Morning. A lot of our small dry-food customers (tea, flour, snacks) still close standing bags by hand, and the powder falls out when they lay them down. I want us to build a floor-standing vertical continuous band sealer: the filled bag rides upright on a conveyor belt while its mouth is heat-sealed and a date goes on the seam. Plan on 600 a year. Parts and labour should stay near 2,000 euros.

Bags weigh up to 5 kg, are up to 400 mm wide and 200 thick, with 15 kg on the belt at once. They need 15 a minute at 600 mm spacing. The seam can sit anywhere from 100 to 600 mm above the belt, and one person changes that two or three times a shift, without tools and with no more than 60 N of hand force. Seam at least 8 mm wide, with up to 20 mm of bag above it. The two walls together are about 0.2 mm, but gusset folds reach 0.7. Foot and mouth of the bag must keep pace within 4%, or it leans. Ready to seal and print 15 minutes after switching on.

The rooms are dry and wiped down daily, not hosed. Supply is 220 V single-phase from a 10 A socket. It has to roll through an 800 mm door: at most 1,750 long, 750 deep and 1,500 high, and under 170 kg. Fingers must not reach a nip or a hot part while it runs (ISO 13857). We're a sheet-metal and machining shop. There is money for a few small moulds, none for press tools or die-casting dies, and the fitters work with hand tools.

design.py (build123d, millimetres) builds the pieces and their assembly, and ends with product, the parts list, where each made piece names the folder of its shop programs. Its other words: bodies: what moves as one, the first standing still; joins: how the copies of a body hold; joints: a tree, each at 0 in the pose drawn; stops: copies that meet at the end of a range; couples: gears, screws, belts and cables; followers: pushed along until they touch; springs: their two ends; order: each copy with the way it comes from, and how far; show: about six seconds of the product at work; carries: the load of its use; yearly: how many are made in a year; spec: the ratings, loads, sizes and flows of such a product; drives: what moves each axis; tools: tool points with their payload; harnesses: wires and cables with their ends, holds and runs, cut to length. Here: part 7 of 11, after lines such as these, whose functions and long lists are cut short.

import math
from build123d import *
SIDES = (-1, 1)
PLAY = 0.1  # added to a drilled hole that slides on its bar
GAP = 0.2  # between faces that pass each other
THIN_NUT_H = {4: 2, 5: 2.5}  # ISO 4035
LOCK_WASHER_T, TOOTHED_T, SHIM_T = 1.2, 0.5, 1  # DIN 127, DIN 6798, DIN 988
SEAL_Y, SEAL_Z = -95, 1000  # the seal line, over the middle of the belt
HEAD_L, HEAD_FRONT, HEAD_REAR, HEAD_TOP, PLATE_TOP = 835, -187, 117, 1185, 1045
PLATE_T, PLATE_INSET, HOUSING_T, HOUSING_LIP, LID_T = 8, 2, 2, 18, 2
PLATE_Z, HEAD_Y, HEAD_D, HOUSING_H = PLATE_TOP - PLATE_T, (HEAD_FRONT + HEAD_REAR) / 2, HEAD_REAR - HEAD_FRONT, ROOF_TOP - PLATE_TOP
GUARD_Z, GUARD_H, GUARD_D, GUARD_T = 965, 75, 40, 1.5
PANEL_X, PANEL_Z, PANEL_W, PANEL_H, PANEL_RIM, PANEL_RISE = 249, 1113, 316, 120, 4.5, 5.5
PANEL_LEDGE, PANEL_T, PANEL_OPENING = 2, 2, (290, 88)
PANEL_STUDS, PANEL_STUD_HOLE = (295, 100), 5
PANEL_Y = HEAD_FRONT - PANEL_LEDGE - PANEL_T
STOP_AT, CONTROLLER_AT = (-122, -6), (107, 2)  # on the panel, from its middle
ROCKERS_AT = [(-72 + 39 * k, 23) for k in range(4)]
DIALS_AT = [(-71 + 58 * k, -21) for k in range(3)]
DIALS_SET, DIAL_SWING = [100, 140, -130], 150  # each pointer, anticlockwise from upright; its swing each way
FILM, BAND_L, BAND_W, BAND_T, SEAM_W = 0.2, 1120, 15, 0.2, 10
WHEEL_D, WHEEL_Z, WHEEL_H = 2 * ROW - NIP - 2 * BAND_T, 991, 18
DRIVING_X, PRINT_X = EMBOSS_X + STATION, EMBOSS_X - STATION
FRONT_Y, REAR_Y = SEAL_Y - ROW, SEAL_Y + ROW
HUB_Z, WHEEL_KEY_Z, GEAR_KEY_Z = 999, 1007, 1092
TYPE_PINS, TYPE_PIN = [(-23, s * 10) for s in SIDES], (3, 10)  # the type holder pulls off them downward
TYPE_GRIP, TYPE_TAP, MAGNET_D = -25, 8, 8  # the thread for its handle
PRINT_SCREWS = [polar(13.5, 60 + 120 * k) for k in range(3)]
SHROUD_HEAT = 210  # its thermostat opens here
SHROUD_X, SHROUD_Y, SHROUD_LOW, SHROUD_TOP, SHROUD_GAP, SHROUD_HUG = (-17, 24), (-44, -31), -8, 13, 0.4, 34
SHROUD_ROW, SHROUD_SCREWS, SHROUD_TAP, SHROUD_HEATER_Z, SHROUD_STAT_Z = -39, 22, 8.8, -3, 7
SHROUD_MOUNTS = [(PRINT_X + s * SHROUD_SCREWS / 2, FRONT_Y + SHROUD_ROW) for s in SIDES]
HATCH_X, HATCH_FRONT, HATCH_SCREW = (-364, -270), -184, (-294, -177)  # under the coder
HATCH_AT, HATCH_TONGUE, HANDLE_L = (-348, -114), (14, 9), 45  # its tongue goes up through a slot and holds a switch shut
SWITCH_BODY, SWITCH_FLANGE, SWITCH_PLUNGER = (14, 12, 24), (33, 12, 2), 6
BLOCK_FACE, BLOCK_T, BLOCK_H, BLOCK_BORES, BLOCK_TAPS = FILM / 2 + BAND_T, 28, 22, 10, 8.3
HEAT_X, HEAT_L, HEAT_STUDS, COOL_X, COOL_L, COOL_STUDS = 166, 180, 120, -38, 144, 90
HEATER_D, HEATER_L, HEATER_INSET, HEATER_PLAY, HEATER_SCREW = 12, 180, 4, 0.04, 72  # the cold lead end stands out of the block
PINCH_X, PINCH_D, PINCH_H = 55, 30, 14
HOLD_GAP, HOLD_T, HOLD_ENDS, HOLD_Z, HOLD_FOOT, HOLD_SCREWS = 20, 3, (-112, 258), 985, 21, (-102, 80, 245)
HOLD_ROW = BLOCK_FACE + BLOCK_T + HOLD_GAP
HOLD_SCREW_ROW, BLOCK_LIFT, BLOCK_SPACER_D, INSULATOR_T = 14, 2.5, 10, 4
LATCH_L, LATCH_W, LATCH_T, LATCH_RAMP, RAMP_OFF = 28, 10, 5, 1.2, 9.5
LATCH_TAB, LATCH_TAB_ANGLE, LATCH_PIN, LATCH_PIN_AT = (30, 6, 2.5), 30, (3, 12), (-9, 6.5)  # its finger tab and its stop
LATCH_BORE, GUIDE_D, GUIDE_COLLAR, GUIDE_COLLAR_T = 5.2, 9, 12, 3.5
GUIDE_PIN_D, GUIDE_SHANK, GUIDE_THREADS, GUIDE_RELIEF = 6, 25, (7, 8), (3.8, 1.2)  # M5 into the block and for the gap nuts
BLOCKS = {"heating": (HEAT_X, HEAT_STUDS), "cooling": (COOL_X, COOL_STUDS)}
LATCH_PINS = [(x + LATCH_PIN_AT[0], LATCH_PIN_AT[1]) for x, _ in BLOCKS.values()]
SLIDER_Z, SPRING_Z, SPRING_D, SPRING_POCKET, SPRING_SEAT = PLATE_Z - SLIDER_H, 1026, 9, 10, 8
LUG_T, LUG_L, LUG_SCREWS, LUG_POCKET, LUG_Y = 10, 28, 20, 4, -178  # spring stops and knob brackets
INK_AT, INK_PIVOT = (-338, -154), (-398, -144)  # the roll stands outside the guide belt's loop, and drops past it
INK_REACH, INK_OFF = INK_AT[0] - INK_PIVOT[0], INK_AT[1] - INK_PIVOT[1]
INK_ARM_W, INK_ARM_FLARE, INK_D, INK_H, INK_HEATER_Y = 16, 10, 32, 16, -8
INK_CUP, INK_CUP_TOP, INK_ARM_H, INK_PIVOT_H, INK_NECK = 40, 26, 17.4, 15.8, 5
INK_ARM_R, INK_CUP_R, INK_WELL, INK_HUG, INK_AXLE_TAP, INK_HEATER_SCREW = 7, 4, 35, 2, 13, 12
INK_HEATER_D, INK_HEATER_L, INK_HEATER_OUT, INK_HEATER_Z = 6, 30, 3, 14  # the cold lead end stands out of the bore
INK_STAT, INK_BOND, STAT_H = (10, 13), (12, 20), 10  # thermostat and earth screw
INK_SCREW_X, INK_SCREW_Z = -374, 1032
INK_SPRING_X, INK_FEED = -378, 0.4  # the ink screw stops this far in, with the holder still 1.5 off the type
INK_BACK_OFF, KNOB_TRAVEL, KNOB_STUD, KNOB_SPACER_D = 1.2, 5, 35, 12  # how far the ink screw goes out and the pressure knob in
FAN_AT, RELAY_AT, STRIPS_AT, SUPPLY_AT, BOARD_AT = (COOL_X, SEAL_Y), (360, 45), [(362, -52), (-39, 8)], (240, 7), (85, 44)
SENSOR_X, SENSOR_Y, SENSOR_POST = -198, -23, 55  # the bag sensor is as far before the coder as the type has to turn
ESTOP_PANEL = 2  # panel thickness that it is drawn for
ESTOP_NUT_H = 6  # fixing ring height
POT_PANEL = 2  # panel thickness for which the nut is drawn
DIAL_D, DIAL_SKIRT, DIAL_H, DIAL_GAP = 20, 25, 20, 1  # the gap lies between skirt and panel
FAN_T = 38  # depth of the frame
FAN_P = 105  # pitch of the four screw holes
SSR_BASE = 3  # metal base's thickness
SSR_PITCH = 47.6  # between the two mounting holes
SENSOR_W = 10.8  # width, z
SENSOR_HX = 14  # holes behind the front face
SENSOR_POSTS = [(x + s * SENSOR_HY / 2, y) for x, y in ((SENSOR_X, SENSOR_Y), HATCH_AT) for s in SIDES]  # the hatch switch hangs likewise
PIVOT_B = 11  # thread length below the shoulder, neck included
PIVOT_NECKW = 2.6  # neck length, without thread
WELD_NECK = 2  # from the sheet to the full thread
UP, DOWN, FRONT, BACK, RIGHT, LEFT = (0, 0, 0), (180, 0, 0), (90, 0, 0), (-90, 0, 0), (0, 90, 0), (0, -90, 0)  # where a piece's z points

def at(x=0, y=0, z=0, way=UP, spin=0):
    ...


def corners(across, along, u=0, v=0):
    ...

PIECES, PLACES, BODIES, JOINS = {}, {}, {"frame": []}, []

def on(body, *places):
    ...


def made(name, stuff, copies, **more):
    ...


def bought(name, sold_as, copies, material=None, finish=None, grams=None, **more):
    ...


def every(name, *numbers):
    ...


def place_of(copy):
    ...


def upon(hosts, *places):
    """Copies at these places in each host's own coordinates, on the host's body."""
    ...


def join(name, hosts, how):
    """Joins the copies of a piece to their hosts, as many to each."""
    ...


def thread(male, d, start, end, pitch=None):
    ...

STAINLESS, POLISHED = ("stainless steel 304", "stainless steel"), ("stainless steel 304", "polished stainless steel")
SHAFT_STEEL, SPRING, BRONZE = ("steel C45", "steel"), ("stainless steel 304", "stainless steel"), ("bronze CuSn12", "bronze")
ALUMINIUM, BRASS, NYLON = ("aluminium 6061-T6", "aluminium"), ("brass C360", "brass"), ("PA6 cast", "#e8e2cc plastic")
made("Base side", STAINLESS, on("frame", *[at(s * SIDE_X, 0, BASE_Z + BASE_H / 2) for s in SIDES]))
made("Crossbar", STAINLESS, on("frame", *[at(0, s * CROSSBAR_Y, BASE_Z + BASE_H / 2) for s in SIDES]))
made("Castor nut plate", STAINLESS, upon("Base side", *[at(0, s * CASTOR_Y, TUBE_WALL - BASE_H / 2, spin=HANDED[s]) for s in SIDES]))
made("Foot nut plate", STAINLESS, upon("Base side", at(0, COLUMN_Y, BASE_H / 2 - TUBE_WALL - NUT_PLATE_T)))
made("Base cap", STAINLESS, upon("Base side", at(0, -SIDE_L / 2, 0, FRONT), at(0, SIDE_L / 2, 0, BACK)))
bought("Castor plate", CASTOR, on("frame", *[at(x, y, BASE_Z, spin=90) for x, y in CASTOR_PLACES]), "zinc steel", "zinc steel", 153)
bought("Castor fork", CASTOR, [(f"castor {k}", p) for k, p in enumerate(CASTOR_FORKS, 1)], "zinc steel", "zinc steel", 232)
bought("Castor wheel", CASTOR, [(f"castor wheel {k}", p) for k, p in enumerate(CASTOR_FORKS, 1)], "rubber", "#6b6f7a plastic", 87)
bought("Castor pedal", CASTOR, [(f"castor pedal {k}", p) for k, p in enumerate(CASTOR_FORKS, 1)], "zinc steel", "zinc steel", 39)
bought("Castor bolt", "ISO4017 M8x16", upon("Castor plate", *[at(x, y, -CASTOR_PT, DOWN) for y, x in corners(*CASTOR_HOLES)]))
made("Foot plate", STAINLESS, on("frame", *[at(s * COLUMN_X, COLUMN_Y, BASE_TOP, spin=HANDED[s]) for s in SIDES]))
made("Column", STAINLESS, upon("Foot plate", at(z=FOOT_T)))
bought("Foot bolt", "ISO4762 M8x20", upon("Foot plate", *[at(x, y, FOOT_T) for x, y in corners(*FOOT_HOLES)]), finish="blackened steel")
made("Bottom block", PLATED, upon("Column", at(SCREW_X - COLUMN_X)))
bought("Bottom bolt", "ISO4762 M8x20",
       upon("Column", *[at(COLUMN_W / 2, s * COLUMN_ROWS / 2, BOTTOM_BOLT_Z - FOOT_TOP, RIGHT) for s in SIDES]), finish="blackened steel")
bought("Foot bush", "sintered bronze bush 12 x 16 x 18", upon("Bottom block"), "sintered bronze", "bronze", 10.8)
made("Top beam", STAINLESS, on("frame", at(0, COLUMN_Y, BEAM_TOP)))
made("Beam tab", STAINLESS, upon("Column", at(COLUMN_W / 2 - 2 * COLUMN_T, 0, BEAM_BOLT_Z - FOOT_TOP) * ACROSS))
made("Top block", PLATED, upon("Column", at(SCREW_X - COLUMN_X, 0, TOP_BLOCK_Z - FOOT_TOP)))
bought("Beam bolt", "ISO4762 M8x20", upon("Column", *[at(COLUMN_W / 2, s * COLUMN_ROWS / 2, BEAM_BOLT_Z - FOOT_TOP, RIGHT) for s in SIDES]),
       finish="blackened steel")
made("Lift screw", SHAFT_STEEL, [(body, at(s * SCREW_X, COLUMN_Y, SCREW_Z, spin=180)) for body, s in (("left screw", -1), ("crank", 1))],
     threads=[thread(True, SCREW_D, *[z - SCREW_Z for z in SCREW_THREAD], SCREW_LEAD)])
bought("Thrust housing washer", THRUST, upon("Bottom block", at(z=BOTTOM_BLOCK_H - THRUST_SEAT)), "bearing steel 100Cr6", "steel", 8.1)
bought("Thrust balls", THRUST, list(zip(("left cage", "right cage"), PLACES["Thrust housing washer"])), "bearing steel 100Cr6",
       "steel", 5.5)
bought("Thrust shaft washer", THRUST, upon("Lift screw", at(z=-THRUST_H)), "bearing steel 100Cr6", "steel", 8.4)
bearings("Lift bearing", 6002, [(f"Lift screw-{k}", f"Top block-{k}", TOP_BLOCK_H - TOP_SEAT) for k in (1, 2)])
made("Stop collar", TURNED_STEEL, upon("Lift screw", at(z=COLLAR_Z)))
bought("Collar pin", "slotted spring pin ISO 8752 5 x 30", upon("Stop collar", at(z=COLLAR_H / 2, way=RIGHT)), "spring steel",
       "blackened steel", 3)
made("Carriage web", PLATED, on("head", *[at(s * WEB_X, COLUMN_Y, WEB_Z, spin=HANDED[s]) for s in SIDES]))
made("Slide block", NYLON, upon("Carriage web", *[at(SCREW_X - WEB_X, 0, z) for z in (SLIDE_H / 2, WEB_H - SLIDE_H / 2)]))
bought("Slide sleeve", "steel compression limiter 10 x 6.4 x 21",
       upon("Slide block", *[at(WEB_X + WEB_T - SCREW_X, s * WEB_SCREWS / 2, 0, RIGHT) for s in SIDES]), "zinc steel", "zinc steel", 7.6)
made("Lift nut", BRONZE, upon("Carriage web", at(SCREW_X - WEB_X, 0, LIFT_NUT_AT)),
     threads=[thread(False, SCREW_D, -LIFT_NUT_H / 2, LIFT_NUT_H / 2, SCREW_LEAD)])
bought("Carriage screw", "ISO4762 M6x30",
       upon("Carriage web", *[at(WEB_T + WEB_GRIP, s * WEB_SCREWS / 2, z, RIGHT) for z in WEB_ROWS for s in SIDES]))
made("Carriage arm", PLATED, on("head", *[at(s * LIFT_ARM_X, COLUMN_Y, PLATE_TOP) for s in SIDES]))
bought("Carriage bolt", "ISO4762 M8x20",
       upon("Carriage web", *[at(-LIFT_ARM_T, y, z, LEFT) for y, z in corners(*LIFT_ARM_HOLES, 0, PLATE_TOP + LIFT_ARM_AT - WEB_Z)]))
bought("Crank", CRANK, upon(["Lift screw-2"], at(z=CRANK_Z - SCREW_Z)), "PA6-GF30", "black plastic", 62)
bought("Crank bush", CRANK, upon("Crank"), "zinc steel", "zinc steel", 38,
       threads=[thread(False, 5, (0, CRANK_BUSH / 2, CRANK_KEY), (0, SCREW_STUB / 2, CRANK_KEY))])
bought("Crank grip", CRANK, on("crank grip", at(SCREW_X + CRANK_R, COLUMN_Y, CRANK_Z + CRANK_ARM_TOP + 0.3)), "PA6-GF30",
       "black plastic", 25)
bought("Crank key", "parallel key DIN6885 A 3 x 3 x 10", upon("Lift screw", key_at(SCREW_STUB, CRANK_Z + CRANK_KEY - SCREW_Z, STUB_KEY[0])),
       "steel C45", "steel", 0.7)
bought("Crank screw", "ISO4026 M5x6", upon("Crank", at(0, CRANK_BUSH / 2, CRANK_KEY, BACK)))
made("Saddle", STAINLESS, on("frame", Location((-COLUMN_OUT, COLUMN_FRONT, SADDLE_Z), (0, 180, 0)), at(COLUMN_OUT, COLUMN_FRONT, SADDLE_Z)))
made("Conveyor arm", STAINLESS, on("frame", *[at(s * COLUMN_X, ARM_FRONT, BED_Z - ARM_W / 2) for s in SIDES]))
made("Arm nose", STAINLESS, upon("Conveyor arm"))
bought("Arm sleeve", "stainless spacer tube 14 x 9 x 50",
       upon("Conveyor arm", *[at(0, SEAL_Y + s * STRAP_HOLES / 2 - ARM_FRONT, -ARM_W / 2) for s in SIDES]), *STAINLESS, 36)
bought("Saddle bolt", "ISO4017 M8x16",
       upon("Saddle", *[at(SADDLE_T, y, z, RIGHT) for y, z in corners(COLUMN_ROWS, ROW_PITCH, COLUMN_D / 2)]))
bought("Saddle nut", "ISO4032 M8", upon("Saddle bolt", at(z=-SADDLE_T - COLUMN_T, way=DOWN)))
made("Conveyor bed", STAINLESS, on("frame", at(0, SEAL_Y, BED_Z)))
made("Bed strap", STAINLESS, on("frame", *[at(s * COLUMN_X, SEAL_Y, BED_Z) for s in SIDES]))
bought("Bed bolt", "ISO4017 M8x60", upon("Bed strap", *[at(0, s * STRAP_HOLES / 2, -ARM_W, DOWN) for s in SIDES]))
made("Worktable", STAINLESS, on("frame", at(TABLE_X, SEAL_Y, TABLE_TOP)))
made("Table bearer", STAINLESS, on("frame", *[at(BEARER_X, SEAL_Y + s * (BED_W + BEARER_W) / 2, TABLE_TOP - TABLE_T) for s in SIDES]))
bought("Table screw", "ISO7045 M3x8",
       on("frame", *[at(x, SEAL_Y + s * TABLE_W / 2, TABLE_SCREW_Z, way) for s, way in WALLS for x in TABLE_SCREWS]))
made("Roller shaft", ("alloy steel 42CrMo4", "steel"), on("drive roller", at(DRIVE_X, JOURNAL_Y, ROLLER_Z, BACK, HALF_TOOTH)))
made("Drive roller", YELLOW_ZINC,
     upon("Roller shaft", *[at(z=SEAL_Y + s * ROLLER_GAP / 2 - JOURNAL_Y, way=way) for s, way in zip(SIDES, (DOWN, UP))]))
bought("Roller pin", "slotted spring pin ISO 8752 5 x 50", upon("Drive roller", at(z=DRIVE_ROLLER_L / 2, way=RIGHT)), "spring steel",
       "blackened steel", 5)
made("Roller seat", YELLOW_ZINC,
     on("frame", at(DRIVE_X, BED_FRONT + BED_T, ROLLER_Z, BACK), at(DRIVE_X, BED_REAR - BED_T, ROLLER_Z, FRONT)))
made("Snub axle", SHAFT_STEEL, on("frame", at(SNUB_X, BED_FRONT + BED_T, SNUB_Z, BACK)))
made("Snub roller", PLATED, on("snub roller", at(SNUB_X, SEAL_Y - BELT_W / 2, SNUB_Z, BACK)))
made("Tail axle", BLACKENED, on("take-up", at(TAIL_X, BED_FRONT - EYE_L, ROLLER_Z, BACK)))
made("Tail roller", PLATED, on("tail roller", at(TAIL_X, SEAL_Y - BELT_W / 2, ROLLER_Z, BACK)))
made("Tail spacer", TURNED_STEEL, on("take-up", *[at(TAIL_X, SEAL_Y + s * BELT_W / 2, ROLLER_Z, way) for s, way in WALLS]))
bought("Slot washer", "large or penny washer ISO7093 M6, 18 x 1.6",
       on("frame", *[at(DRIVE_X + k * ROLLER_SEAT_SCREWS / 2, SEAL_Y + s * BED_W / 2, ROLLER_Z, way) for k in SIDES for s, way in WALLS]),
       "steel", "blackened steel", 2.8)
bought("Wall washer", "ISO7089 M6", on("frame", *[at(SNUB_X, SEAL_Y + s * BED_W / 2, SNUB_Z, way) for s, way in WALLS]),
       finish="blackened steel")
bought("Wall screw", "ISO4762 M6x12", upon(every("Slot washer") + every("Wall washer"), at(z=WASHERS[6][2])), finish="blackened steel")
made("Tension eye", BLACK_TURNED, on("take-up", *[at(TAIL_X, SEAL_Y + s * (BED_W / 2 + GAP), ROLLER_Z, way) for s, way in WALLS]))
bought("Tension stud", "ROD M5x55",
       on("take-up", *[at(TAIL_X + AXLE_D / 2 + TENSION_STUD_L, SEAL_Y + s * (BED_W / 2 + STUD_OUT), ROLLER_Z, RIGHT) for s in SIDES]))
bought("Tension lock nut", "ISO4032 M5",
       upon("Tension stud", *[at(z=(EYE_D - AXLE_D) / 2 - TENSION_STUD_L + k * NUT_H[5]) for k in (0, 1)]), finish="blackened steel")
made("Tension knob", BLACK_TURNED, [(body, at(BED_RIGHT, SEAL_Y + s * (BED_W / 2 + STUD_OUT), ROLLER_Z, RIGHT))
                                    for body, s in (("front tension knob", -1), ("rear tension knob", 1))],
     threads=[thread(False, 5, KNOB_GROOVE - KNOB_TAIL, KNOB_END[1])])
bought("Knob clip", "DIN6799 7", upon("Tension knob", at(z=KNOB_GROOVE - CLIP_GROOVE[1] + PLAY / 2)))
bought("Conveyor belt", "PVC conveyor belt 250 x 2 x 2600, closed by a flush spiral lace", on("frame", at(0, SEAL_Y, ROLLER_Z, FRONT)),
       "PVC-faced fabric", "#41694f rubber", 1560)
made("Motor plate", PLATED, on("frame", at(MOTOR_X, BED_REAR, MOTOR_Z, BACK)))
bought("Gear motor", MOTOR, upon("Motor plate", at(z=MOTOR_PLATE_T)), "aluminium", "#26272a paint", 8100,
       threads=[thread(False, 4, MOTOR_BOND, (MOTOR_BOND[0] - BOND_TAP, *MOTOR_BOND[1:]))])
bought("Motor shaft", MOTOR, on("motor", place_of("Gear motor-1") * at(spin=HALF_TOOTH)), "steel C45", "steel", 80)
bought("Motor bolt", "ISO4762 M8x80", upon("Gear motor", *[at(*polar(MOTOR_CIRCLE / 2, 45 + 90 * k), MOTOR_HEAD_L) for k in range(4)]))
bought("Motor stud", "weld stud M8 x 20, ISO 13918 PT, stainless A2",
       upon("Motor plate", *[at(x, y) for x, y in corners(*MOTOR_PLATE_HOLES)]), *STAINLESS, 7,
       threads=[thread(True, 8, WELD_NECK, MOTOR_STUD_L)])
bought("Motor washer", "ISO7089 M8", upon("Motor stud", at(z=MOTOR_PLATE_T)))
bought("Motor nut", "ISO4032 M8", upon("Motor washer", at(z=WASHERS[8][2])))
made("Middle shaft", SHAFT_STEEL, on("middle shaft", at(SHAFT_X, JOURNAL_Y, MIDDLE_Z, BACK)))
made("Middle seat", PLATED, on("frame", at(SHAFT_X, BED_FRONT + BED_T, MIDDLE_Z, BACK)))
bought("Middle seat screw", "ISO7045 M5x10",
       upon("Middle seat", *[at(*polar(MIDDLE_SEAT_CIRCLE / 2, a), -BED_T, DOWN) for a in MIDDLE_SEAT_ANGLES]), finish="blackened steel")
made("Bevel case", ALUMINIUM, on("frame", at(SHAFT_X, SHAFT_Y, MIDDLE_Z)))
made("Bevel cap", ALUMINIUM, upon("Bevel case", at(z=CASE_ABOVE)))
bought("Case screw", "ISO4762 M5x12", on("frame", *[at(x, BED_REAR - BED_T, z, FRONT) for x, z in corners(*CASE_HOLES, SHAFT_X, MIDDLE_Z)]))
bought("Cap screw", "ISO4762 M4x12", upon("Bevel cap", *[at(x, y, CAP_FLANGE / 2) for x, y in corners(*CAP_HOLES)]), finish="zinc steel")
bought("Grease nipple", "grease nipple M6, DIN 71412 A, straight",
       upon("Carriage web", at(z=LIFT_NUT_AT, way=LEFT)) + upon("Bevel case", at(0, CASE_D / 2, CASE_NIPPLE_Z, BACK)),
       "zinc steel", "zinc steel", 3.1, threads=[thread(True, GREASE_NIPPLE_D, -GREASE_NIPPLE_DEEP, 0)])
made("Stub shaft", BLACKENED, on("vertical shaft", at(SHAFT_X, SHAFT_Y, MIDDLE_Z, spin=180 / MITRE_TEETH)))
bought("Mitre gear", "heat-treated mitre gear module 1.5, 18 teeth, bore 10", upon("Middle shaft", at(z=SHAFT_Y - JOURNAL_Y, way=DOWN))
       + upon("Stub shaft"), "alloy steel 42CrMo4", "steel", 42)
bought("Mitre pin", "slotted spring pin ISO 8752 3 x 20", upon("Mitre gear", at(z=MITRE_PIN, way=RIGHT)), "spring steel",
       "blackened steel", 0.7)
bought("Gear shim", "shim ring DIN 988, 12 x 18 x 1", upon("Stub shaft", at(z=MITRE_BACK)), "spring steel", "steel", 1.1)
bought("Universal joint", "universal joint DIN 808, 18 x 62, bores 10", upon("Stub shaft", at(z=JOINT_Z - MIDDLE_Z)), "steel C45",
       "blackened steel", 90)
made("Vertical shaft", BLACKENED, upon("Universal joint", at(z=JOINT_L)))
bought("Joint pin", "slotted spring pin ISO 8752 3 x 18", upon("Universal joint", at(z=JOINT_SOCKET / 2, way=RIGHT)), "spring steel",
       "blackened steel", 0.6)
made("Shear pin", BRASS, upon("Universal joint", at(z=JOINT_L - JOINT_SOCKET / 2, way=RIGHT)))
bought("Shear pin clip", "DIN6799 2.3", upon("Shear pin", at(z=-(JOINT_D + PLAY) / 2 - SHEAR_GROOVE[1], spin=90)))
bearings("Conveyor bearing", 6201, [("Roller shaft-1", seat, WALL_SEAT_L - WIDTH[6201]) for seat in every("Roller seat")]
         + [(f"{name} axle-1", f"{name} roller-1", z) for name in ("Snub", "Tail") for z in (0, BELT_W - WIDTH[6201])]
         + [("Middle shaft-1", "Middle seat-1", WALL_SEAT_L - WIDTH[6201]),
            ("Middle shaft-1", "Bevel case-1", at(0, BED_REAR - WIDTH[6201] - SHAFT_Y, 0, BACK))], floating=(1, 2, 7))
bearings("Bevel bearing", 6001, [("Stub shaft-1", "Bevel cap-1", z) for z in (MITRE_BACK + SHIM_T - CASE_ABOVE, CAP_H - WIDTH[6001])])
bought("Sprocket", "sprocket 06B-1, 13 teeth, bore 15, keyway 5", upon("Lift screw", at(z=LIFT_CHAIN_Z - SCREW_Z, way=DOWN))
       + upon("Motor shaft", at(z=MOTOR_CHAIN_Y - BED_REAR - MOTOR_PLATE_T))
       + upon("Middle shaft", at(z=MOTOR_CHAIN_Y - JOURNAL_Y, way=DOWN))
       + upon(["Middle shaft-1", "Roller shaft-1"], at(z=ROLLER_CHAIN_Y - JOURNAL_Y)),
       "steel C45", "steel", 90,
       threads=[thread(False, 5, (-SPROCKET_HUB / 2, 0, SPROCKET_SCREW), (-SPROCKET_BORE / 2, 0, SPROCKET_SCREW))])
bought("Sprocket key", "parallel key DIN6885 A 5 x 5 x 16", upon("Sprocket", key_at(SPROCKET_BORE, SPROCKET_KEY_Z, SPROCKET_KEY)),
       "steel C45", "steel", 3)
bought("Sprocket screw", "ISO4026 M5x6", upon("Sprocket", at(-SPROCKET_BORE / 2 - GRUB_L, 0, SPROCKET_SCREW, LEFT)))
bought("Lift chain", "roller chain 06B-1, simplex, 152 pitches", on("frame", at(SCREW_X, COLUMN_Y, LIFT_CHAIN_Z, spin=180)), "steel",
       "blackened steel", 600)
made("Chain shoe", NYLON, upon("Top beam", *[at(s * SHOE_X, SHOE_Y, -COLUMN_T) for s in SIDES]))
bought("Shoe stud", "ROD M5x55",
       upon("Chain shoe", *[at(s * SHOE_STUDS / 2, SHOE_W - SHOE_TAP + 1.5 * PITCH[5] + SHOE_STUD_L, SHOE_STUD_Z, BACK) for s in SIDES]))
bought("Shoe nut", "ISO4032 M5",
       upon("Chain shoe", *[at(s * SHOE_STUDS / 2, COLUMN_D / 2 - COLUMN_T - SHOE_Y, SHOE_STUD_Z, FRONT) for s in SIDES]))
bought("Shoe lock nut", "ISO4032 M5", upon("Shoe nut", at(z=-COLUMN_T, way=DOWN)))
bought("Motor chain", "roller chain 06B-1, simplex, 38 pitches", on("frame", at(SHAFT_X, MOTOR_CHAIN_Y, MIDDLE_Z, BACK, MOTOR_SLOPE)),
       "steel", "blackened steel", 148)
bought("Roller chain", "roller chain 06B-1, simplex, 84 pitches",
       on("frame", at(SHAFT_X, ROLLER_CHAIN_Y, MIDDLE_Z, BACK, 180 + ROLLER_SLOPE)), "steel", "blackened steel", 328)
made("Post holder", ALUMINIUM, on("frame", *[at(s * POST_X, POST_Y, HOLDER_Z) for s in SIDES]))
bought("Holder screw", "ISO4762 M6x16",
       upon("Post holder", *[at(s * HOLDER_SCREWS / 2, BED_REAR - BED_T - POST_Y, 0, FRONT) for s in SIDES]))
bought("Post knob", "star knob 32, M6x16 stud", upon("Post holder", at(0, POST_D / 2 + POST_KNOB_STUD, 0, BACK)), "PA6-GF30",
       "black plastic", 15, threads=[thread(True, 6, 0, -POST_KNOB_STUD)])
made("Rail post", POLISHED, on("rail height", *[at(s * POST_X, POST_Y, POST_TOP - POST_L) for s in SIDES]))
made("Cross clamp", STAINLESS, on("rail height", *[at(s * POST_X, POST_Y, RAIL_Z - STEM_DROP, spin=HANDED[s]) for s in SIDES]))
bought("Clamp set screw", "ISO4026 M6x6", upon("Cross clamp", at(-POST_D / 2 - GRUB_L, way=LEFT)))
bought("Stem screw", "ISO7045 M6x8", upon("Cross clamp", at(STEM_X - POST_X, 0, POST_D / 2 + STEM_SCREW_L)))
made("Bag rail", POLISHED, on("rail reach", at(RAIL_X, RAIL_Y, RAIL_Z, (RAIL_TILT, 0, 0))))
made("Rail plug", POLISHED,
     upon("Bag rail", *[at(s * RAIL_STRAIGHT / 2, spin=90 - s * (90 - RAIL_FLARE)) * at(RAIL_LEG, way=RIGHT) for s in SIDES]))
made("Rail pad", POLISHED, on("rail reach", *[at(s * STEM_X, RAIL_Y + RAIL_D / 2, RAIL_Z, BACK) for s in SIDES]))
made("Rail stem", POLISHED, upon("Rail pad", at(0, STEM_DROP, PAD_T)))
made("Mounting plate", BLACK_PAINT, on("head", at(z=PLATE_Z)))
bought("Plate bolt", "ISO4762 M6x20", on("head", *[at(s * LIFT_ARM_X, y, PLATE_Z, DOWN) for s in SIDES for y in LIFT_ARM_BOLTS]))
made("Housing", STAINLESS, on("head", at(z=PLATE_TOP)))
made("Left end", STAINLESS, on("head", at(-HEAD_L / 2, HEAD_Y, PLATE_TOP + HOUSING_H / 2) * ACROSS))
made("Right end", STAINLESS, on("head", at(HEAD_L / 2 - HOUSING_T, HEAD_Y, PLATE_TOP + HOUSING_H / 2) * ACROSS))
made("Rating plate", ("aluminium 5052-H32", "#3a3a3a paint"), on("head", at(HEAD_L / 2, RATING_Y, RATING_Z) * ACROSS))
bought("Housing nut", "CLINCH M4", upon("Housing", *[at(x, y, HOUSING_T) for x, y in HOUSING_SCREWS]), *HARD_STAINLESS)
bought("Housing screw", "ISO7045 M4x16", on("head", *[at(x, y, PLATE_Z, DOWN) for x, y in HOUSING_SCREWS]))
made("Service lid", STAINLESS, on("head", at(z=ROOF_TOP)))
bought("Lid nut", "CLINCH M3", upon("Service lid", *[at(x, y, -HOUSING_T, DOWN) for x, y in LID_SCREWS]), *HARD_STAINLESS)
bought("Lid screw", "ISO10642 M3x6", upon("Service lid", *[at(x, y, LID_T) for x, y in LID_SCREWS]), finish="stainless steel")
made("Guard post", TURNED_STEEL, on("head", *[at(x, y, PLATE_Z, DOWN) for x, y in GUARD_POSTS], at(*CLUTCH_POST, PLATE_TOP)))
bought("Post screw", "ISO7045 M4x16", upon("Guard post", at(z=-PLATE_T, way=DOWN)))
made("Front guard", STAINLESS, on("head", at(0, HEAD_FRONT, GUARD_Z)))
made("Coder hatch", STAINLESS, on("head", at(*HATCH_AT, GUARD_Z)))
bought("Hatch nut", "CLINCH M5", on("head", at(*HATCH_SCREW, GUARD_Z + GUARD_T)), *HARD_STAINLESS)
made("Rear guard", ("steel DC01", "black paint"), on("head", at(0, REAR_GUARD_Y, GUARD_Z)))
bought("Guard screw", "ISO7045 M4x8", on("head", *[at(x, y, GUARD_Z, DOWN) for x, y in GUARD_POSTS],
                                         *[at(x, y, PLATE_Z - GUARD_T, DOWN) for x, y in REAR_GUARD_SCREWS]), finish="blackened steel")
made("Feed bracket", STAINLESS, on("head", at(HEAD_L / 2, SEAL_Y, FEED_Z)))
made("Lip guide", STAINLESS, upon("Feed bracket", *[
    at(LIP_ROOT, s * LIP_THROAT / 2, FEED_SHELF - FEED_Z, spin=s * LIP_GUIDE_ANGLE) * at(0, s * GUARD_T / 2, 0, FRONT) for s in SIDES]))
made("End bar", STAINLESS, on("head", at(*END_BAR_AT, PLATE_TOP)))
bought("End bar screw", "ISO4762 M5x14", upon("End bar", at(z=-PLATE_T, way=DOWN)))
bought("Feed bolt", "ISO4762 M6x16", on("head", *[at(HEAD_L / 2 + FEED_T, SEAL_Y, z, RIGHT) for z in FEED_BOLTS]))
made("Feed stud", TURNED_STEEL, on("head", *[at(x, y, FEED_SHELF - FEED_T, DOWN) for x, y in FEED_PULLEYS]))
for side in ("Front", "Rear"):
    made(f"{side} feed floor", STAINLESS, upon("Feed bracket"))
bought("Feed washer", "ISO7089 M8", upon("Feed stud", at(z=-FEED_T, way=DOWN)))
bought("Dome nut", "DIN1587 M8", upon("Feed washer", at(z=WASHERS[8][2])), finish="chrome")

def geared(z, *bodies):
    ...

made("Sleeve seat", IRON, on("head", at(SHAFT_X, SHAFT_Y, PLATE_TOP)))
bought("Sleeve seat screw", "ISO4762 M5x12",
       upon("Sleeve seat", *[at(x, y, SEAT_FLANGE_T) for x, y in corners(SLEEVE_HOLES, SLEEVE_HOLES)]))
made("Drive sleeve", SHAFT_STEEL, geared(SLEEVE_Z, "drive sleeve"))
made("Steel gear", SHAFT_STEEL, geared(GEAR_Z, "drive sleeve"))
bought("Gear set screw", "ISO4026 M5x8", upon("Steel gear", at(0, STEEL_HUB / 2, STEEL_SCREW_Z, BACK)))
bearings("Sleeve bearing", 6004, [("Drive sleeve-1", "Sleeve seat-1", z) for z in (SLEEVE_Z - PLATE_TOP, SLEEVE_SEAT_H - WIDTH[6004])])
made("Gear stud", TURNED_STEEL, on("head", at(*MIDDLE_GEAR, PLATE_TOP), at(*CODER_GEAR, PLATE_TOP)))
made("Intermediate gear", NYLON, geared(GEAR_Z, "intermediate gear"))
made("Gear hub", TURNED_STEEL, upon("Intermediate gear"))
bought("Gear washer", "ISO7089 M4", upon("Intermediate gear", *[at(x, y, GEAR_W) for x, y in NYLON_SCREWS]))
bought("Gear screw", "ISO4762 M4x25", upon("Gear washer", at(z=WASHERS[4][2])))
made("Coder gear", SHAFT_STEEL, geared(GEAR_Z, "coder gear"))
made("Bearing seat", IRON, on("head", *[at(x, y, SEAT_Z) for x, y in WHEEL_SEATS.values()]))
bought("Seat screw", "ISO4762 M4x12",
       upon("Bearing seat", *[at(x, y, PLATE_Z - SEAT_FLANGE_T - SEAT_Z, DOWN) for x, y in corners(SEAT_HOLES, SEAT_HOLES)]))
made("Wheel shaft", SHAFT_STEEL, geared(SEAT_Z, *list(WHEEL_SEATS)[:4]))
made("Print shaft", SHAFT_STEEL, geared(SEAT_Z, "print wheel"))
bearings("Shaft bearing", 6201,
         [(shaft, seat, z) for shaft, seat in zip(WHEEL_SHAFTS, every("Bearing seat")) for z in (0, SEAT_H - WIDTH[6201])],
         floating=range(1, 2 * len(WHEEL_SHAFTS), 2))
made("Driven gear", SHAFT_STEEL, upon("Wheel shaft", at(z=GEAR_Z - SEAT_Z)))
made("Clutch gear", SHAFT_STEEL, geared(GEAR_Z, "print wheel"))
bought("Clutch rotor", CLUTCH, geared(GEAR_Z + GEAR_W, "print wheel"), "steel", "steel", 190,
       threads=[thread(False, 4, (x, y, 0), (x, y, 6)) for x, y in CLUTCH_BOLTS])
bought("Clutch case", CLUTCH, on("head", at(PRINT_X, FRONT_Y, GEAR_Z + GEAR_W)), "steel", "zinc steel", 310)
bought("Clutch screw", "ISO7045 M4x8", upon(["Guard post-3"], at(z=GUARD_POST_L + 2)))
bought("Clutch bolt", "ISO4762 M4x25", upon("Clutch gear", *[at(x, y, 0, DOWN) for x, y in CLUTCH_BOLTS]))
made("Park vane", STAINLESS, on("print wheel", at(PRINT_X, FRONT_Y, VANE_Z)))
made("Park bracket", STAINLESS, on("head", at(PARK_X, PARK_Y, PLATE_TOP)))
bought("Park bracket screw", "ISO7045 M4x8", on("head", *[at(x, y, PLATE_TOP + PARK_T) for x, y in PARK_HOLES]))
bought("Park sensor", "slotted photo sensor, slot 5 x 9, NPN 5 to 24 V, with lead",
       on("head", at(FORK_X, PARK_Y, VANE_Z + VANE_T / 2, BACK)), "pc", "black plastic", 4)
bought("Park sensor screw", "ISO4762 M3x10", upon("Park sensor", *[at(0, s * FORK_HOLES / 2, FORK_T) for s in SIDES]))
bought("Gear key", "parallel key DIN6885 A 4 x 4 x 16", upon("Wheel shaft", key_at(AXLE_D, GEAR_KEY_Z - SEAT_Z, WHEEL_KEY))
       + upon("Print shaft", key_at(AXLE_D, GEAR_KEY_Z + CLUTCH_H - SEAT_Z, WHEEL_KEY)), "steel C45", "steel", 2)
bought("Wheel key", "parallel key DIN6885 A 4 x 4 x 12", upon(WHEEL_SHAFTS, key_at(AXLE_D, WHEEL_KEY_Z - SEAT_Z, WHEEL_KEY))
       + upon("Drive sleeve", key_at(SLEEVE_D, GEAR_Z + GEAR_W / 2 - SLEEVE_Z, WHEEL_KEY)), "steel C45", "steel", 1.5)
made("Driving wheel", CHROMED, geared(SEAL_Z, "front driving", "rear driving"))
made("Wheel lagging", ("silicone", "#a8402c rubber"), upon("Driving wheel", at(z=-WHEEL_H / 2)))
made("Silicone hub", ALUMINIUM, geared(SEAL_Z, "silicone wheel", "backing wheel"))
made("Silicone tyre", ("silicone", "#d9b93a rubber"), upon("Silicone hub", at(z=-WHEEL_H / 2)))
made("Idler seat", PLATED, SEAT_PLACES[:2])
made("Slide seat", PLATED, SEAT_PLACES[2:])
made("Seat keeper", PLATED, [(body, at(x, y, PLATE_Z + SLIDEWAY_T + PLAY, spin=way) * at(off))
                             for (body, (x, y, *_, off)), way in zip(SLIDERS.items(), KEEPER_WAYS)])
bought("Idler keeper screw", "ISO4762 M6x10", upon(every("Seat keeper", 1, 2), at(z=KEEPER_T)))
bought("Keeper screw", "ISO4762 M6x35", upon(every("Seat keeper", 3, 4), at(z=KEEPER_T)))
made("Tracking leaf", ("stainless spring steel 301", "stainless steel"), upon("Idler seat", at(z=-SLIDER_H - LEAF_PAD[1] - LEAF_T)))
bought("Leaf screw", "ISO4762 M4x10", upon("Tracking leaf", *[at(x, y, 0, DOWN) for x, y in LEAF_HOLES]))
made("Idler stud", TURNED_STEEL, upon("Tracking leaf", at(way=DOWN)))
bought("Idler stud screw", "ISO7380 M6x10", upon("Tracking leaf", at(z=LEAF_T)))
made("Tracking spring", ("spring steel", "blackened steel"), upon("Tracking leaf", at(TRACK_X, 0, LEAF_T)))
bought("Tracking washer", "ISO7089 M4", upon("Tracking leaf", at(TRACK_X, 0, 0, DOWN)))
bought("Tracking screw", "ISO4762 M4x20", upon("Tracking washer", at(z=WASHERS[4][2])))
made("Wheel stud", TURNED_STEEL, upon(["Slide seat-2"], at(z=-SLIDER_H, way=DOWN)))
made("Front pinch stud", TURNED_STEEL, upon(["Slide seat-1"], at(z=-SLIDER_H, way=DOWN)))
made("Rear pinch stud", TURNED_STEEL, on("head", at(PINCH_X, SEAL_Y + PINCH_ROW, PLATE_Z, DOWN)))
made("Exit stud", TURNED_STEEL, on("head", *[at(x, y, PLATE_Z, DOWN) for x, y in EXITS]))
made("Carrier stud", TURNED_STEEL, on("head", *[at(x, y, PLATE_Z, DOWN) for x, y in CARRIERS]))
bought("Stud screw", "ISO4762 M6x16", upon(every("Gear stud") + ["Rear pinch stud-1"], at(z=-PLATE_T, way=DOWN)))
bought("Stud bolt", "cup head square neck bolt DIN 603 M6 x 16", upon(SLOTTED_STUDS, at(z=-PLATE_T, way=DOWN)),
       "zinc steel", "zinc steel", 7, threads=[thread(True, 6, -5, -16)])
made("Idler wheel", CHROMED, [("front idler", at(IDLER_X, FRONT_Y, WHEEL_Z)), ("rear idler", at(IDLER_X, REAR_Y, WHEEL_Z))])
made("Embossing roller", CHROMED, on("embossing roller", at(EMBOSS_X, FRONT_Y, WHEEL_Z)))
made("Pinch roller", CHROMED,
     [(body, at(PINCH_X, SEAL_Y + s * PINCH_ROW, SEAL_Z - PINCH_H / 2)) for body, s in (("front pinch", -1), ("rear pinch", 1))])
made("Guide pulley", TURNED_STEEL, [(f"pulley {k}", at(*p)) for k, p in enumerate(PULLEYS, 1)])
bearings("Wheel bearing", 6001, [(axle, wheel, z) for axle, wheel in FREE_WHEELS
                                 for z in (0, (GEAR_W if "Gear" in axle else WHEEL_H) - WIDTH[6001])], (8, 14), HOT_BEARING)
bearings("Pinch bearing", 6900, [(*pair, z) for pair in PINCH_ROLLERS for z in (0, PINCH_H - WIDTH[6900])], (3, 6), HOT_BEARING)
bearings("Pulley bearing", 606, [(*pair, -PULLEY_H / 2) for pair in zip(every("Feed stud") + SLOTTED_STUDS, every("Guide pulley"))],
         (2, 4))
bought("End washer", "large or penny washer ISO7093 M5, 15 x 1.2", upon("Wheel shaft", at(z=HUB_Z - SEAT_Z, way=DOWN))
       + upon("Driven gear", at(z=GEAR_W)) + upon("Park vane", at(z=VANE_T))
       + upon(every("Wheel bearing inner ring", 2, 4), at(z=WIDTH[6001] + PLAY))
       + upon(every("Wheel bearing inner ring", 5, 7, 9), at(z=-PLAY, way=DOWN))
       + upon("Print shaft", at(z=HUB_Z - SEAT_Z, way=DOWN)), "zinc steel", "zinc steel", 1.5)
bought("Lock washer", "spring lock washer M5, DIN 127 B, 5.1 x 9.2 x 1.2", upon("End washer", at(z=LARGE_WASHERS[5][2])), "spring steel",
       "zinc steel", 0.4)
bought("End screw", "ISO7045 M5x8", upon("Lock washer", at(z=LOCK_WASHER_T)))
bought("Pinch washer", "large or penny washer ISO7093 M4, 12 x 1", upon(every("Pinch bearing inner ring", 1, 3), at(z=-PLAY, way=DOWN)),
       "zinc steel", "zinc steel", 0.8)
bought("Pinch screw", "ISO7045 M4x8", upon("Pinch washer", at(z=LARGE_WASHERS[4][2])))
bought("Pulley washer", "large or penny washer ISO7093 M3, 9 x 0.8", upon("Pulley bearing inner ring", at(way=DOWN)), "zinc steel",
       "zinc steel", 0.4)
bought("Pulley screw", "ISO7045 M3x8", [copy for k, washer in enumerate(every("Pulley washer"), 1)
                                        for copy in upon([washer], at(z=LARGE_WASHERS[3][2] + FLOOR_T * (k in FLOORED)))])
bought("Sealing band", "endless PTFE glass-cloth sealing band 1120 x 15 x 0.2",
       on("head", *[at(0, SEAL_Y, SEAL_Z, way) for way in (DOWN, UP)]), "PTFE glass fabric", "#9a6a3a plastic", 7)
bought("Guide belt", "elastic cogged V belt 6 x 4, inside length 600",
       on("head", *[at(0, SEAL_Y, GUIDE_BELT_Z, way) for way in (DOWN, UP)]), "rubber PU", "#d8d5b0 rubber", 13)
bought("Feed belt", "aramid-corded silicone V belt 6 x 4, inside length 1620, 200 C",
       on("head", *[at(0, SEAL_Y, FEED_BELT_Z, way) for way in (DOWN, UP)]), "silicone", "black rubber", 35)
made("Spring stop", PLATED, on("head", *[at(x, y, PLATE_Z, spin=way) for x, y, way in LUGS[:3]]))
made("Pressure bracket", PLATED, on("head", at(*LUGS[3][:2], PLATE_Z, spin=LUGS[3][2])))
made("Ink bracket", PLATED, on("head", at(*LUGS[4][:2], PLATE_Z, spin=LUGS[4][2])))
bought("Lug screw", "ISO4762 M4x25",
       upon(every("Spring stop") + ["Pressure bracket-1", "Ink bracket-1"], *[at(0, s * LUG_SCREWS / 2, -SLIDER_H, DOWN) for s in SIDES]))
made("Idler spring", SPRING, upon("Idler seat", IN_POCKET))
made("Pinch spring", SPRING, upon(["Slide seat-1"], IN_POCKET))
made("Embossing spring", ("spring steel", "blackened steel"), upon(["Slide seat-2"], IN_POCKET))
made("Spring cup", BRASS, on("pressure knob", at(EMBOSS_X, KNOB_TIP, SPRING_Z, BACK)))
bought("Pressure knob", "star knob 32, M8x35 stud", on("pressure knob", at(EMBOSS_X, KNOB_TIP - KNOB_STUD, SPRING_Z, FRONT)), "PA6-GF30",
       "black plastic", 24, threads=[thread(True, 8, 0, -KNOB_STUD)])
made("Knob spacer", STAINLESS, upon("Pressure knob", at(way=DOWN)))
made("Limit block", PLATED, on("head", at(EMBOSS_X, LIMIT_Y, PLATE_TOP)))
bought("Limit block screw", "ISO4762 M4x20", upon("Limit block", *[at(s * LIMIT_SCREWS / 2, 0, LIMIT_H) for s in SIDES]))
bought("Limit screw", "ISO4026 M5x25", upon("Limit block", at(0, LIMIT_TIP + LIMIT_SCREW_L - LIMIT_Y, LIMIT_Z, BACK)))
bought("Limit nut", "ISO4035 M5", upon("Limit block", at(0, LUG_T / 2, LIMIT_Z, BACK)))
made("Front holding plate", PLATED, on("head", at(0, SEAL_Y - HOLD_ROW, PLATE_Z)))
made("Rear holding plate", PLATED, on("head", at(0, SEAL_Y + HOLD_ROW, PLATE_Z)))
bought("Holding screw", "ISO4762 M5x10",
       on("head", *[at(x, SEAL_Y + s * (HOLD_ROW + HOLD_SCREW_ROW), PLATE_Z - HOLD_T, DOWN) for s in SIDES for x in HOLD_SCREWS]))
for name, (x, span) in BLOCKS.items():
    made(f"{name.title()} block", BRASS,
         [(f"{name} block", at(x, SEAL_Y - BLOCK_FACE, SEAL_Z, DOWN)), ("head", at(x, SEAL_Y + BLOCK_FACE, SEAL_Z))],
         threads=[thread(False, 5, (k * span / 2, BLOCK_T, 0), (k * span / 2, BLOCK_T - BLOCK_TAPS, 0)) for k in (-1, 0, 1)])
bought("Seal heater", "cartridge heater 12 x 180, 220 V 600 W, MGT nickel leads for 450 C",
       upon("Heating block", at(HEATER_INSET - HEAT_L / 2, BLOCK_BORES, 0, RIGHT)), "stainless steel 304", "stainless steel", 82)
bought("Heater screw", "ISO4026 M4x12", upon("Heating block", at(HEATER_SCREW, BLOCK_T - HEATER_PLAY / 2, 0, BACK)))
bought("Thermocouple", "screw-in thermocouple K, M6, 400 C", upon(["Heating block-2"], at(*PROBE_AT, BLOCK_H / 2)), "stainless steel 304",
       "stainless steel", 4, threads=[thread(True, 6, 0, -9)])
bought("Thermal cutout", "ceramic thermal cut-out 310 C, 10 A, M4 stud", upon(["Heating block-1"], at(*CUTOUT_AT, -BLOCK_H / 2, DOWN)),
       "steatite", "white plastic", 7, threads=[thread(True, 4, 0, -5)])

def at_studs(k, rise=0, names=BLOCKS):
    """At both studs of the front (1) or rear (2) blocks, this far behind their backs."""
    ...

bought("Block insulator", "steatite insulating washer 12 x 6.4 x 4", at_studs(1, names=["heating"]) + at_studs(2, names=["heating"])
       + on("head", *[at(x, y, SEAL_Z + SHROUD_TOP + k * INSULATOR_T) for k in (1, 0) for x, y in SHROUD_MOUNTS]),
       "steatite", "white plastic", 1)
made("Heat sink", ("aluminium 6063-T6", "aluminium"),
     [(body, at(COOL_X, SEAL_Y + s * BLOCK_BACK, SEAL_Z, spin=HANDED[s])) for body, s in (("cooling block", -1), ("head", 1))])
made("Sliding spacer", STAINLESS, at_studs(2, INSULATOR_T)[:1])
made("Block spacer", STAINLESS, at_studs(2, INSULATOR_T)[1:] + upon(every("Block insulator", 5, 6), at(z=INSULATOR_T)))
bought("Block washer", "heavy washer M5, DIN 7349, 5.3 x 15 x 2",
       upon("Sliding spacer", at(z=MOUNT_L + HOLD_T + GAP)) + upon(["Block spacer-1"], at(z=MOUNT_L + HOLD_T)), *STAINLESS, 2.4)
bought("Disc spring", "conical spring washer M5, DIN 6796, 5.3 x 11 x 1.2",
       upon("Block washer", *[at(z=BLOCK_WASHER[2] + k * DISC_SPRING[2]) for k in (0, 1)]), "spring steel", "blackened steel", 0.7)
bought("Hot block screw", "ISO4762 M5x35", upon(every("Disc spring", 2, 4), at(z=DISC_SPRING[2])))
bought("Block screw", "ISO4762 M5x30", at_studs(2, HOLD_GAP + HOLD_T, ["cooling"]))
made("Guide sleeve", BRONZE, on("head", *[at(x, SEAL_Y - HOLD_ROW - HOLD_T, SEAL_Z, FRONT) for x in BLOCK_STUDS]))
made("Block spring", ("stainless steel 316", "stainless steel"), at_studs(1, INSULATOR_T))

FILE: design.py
made("Guide pin", ("stainless steel 420", "stainless steel"), at_studs(1),
     threads=[thread(True, 5, -GUIDE_RELIEF[1], -GUIDE_THREADS[0]),
              thread(True, 5, GUIDE_SHANK + GUIDE_RELIEF[1], GUIDE_SHANK + GUIDE_THREADS[1])])
bought("Gap nut", "ISO4035 M5", at_studs(1, HOLD_GAP + HOLD_T + GUIDE_COLLAR_T), finish="brass")
bought("Gap lock nut", "ISO4035 M5", upon("Gap nut", at(z=THIN_NUT_H[5], spin=30)), finish="brass")
made("Lift latch", STAINLESS,
     [(f"{name} latch", at(x, SEAL_Y - HOLD_ROW - HOLD_T - GAP, SEAL_Z, FRONT)) for name, (x, _) in BLOCKS.items()])
bought("Hanger", "ISO7045 M5x35",
       [(f"{name} block", place * at(z=LATCH_T + PLAY / 2)) for name, place in zip(BLOCKS, PLACES["Lift latch"])])
bought("Hanger nut", "ISO4035 M5", upon(["Heating block-1"], at(0, BLOCK_T, 0, BACK)) + upon(["Heat sink-1"], at(0, INSULATOR_T, 0, BACK)))
bought("Latch ramp", "ISO7380 M4x6",
       on("head", *[at(x, SEAL_Y - HOLD_ROW - HOLD_T, SEAL_Z + s * RAMP_OFF, FRONT) for x in (HEAT_X, COOL_X) for s in SIDES]))
bought("Latch pin", "slotted spring pin ISO 8752 3 x 12",
       on("head", *[at(x, SEAL_Y - HOLD_ROW - LATCH_PIN[1] / 2, SEAL_Z + z, FRONT) for x, z in LATCH_PINS]),
       "spring steel", "blackened steel", 0.4)
bought("Spring peg", "ISO4762 M4x10", on("head", at(PINCH_X, SEAL_Y - HOLD_ROW - HOLD_T, SPRING_Z, FRONT)))
join("Guide sleeve", "Front holding plate", "press")
join("Latch pin", "Front holding plate", "press")

# Head: coder
made("Print hub", ("PEEK", "#b9a888 plastic"), geared(SEAL_Z, "print wheel"))
made("Print wheel", ALUMINIUM, upon("Print hub"))
bought("Print hub screw", "ISO4762 M3x8", upon("Print hub", *[at(x, y, HUB_Z - SEAL_Z, DOWN) for x, y in PRINT_SCREWS]))
bought("Type block", "brass date type, set in a steel holder 30 x 14", upon("Print wheel"), "steel", "brass", 40,
       threads=[thread(False, 5, (TYPE_GRIP, 0, -WHEEL_H / 2), (TYPE_GRIP, 0, TYPE_TAP - WHEEL_H / 2))])
bought("Type pin", "dowel pin ISO 2338 3 m6 x 10, stainless A1",
       upon("Print wheel", *[at(x, y, WHEEL_H / 2 - TYPE_PIN[1]) for x, y in TYPE_PINS]), *STAINLESS, 0.55)
bought("Type magnet", "SmCo pot magnet 8 x 4, steel cup, 11 N, 200 C", upon("Print wheel", at(TYPE_GRIP, 0, SEAM_W / 2)),
       "steel", "nickel", 1.5)
join("Type pin", "Print wheel", "press")
join("Type magnet", "Print wheel", "press")
join("Type block", "Type magnet", "magnet")
made("Type shroud", ALUMINIUM, on("head", at(PRINT_X, FRONT_Y, SEAL_Z)))
bought("Shroud washer", "serrated lock washer M5, DIN 6798 A", on("head", *[at(x, y, PLATE_TOP) for x, y in SHROUD_MOUNTS]), "spring steel",
       "zinc steel", 0.2)  # bites through the plate's paint, so that the screws earth the shroud
bought("Shroud screw", "ISO4762 M5x40", upon("Shroud washer", at(z=TOOTHED_T)))
bought("Print knob", "thumb screw M5x45, knob 14", on("head", at(*HATCH_SCREW, GUARD_Z - GUARD_T, DOWN)),
       "zinc steel", "#123d33 plastic", 10, threads=[thread(True, 5, 0, -HANDLE_L)])
made("Ink holder", ALUMINIUM, on("ink holder", at(*INK_PIVOT, SEAL_Z)))
bought("Shoulder screw", "shoulder screw 8 x 16, M6, ISO 7379, 12.9",
       [("head", at(*INK_PIVOT, PLATE_Z, DOWN)), ("ink holder", at(*INK_AT, SEAL_Z + INK_H / 2 + GAP, DOWN))],
       "alloy steel 42CrMo4", "blackened steel", 13.5, threads=[thread(True, 6, -PIVOT_NECKW, -PIVOT_B)])
bought("Ink roll", "hot-melt ink roll 32 x 16, for 120 to 150 C",
       on("ink roll", at(*INK_AT, SEAL_Z - INK_H / 2 + GAP + PLAY)), "foam", "black rubber", 10)
INK_WELL_AT = at(INK_REACH, INK_OFF)
bought("Ink heater", "cartridge heater 6 x 30, 220 V 40 W",
       upon("Ink holder", INK_WELL_AT * at(-INK_CUP / 2 - INK_HEATER_OUT, INK_HEATER_Y, INK_HEATER_Z, RIGHT))
       + upon("Type shroud", at(SHROUD_X[1] + INK_HEATER_OUT, SHROUD_ROW, SHROUD_HEATER_Z, LEFT)), *STAINLESS, 4)
for name, opens, copies in (("Ink", 160, upon("Ink holder", INK_WELL_AT * at(-INK_CUP / 2, *INK_STAT, LEFT, 90))),
                            ("Type", SHROUD_HEAT, upon("Type shroud", at(SHROUD_X[1], SHROUD_ROW, SHROUD_STAT_Z, RIGHT, 90)))):
    bought(f"{name} thermostat", f"screw-in bimetal thermostat, opens at {opens} C, 250 V 2.5 A, M4 stud, with leads", copies,
           "aluminium", "aluminium", 3, threads=[thread(True, 4, 0, -5)])
bought("Ink heater screw", "ISO4026 M3x8",
       upon("Ink heater", at((HEATER_PLAY - INK_HEATER_D) / 2 - 8, 0, INK_HEATER_SCREW + INK_HEATER_OUT, LEFT)))
bought("Ink screw", "thumb screw M5x45, knob 12", on("ink screw", at(INK_SCREW_X, INK_PIVOT[1] - INK_ARM_W / 2 - 45, INK_SCREW_Z, FRONT)),
       "zinc steel", "#123d33 plastic", 9, threads=[thread(True, 5, 0, -45)])
bought("Ink stop nut", "ISO7040 M5", on("ink screw", at(INK_SCREW_X, LUG_Y + LUG_T / 2 + INK_BACK_OFF, INK_SCREW_Z, BACK),
                                        at(INK_SCREW_X, LUG_Y - LUG_T / 2 - INK_FEED, INK_SCREW_Z, FRONT)))
made("Ink spring", SPRING, upon(["Spring stop-3"], at(LUG_T / 2 - LUG_POCKET, 0, SPRING_Z - PLATE_Z, RIGHT)))
bought("Sensor post", "hexagon pillar M3 x 55, male-female, brass",
       on("head", *[at(x, y, PLATE_Z, DOWN) for x, y in SENSOR_POSTS]),
       "brass", "brass", 12, threads=[thread(True, 3, -0.75, -6), thread(False, 3, SENSOR_POST, SENSOR_POST - 6)])
SENSOR = "photoelectric sensor 10.8 x 31 x 20, background suppression, set to 80 mm, PNP 24 V"
bought("Sensor housing", SENSOR, on("head", at(SENSOR_X, SENSOR_Y - SENSOR_HX, PLATE_Z - SENSOR_POST - SENSOR_W, spin=-90)), "abs",
       "dark grey plastic", 12)
bought("Sensor lens", SENSOR, upon("Sensor housing"), "acrylic", "red plastic", 0.2)
bought("Sensor screw", "ISO7045 M3x16", upon(every("Sensor post", 1, 2), at(z=SENSOR_POST + SENSOR_W)))
INTERLOCK = "door interlock switch, plunger, flange mount, normally open, 30 V DC 3 A, 125 C, with leads"
bought("Hatch switch", INTERLOCK, on("head", at(*HATCH_AT, PLATE_Z - SENSOR_POST)), "PBT-GF30", "black plastic", 8)
bought("Hatch plunger", INTERLOCK, upon("Hatch switch"), "PBT-GF30", "white plastic", 0.4)
bought("Hatch switch screw", "ISO7045 M3x6", upon(every("Sensor post", 3, 4), at(z=SENSOR_POST + SWITCH_FLANGE[2])))


# Control panel
def on_panel(spot, rise=0, spin=0):
    return at(PANEL_X + spot[0], PANEL_Y - rise, PANEL_Z + spot[1], FRONT, spin)


made("Panel frame", ("ABS V0", "#b9b9bb plastic"), on("head", at(PANEL_X, HEAD_FRONT, PANEL_Z, FRONT)))
made("Control panel", ("steel DC01", "#6f7078 paint"), upon("Panel frame", at(z=PANEL_LEDGE)))
bought("Panel stud", "weld stud M3 x 10, ISO 13918 PT, steel 4.8, copper plated",
       upon("Control panel", *[at(x, y, 0, DOWN) for x, y in corners(*PANEL_STUDS)]), "mild steel S235", "copper", 0.52,
       threads=[thread(True, 3, WELD_NECK, 10)])
bought("Panel nut", "ISO4032 M3", upon("Panel stud", at(z=PANEL_LEDGE + HOUSING_T)))
STOP = "emergency stop button 22 mm, 40 mm head, twist release, 2 NC, 10 A"
bought("Stop disc", "yellow emergency stop disc 53 x 22.3", on("head", on_panel(STOP_AT)), "ABS", "#f0d820 plastic", 2)
bought("Estop body", STOP, on("head", on_panel(STOP_AT, 1)), "pa6", "#f0d820 plastic", 14, threads=[thread(True, 22, -13, -0.5, 1.5)])
bought("Estop head", STOP, on("emergency stop", on_panel(STOP_AT, 1)), "pa6", "#d81e28 plastic", 14)
bought("Estop nut", STOP, on("head", on_panel(STOP_AT)), "pa6", "grey plastic", 4,
       threads=[thread(False, 22, -ESTOP_PANEL - ESTOP_NUT_H, -ESTOP_PANEL, 1.5)])
bought("Estop contacts", STOP, upon("Estop body"), "pa6", "grey plastic", 28)
ROCKER = "lit rocker switch 31 x 25, cut-out 28.5 x 22, 2-pole, 16 A, 230 V"
SWITCHES = ["power switch", "heat switch", "fan switch", "printer switch"]
bought("Rocker housing", ROCKER, on("head", *[on_panel(spot, spin=90) for spot in ROCKERS_AT]), "pa66", "black plastic", 11.2)
bought("Rocker", ROCKER, list(zip(SWITCHES, PLACES["Rocker housing"])), "pc", "#f07410 plastic", 3.8)
POT, DIALS = "rotary potentiometer 16 mm, 10k linear, D shaft 20, M7", ["print position knob", "ink heat knob", "speed knob"]
bought("Pot body", POT, on("head", *[on_panel(spot, -PANEL_T) for spot in DIALS_AT]), "zinc steel", "zinc steel", 6.5,
       threads=[thread(True, 7, 1, 7, 0.75)])
bought("Pot shaft", POT, [(body, place * at(spin=angle)) for body, place, angle in zip(DIALS, PLACES["Pot body"], DIALS_SET)], "aluminium",
       "aluminium", 1.6)
bought("Pot nut", POT, upon("Pot body"), "nickel brass", "nickel", 0.8, threads=[thread(False, 7, 2, 4.5, 0.75)])
bought("Dial knob", "push-on knob 20 x 20 with skirt 25, bore 6", upon("Pot shaft", at(z=POT_PANEL + DIAL_GAP)), "abs",
       "#a4a6aa plastic", 5)
CONTROLLER = "panel temperature controller 72 x 72, 0 to 300 C, type K, 12 V output for SSR"
bought("Controller case", CONTROLLER, on("head", on_panel(CONTROLLER_AT)), "abs", "#232428 plastic", 198)
bought("Controller clamp", CONTROLLER, upon("Controller case"), "abs", "grey plastic", 9)
bought("Controller digits", CONTROLLER, upon("Controller case"), "acrylic", "#55504c plastic", 0.4)
bought("Controller keys", CONTROLLER, upon("Controller case"), "abs", "#5fa8f5 plastic", 0.5)
join("Panel stud", "Control panel", "weld")
join("Rocker housing", "Control panel", "snap")
join("Dial knob", "Pot shaft", "press")
join("Controller clamp", "Controller case", "snap")
for name in ("Controller digits", "Controller keys"):
    join(name, "Controller case", "glue")

# Electrics
FAN = "axial fan 120 x 120 x 38 with shaded-pole motor 230 V 20 W, 160 m3/h"
bought("Fan frame", FAN, on("head", at(*FAN_AT, PLATE_TOP, spin=180)), "die-cast aluminium", "black paint", 341)
bought("Fan rotor", FAN, on("fan", place_of("Fan frame-1")), "steel hub with pa6 blades", "dark grey plastic", 209)
bought("Fan screw", "ISO7045 M4x45", upon("Fan frame", *[at(x, y, FAN_T) for x, y in corners(FAN_P, FAN_P)]))
RELAY = "solid state relay 25 A, 24 to 380 V AC, control 3 to 32 V DC"
bought("Relay base", RELAY, on("head", at(*RELAY_AT, PLATE_TOP, spin=90)), "aluminium", "aluminium", 20.5)
bought("Relay body", RELAY, upon("Relay base"), "white plastic, potted", "white plastic", 75)
bought("Relay terminals", RELAY, upon("Relay base"), "brass, nickel plated", "nickel", 7.6)
bought("Relay screw", "ISO7045 M4x10", upon("Relay base", *[at(s * SSR_PITCH / 2, 0, SSR_BASE) for s in SIDES]))
STRIP = "terminal strip, 6 poles, 2.5 mm2, 450 V, 24 A"
bought("Strip housing", STRIP, on("head", *[at(x, y, PLATE_TOP) for x, y in STRIPS_AT]), "pa6", "white plastic", 5.3)
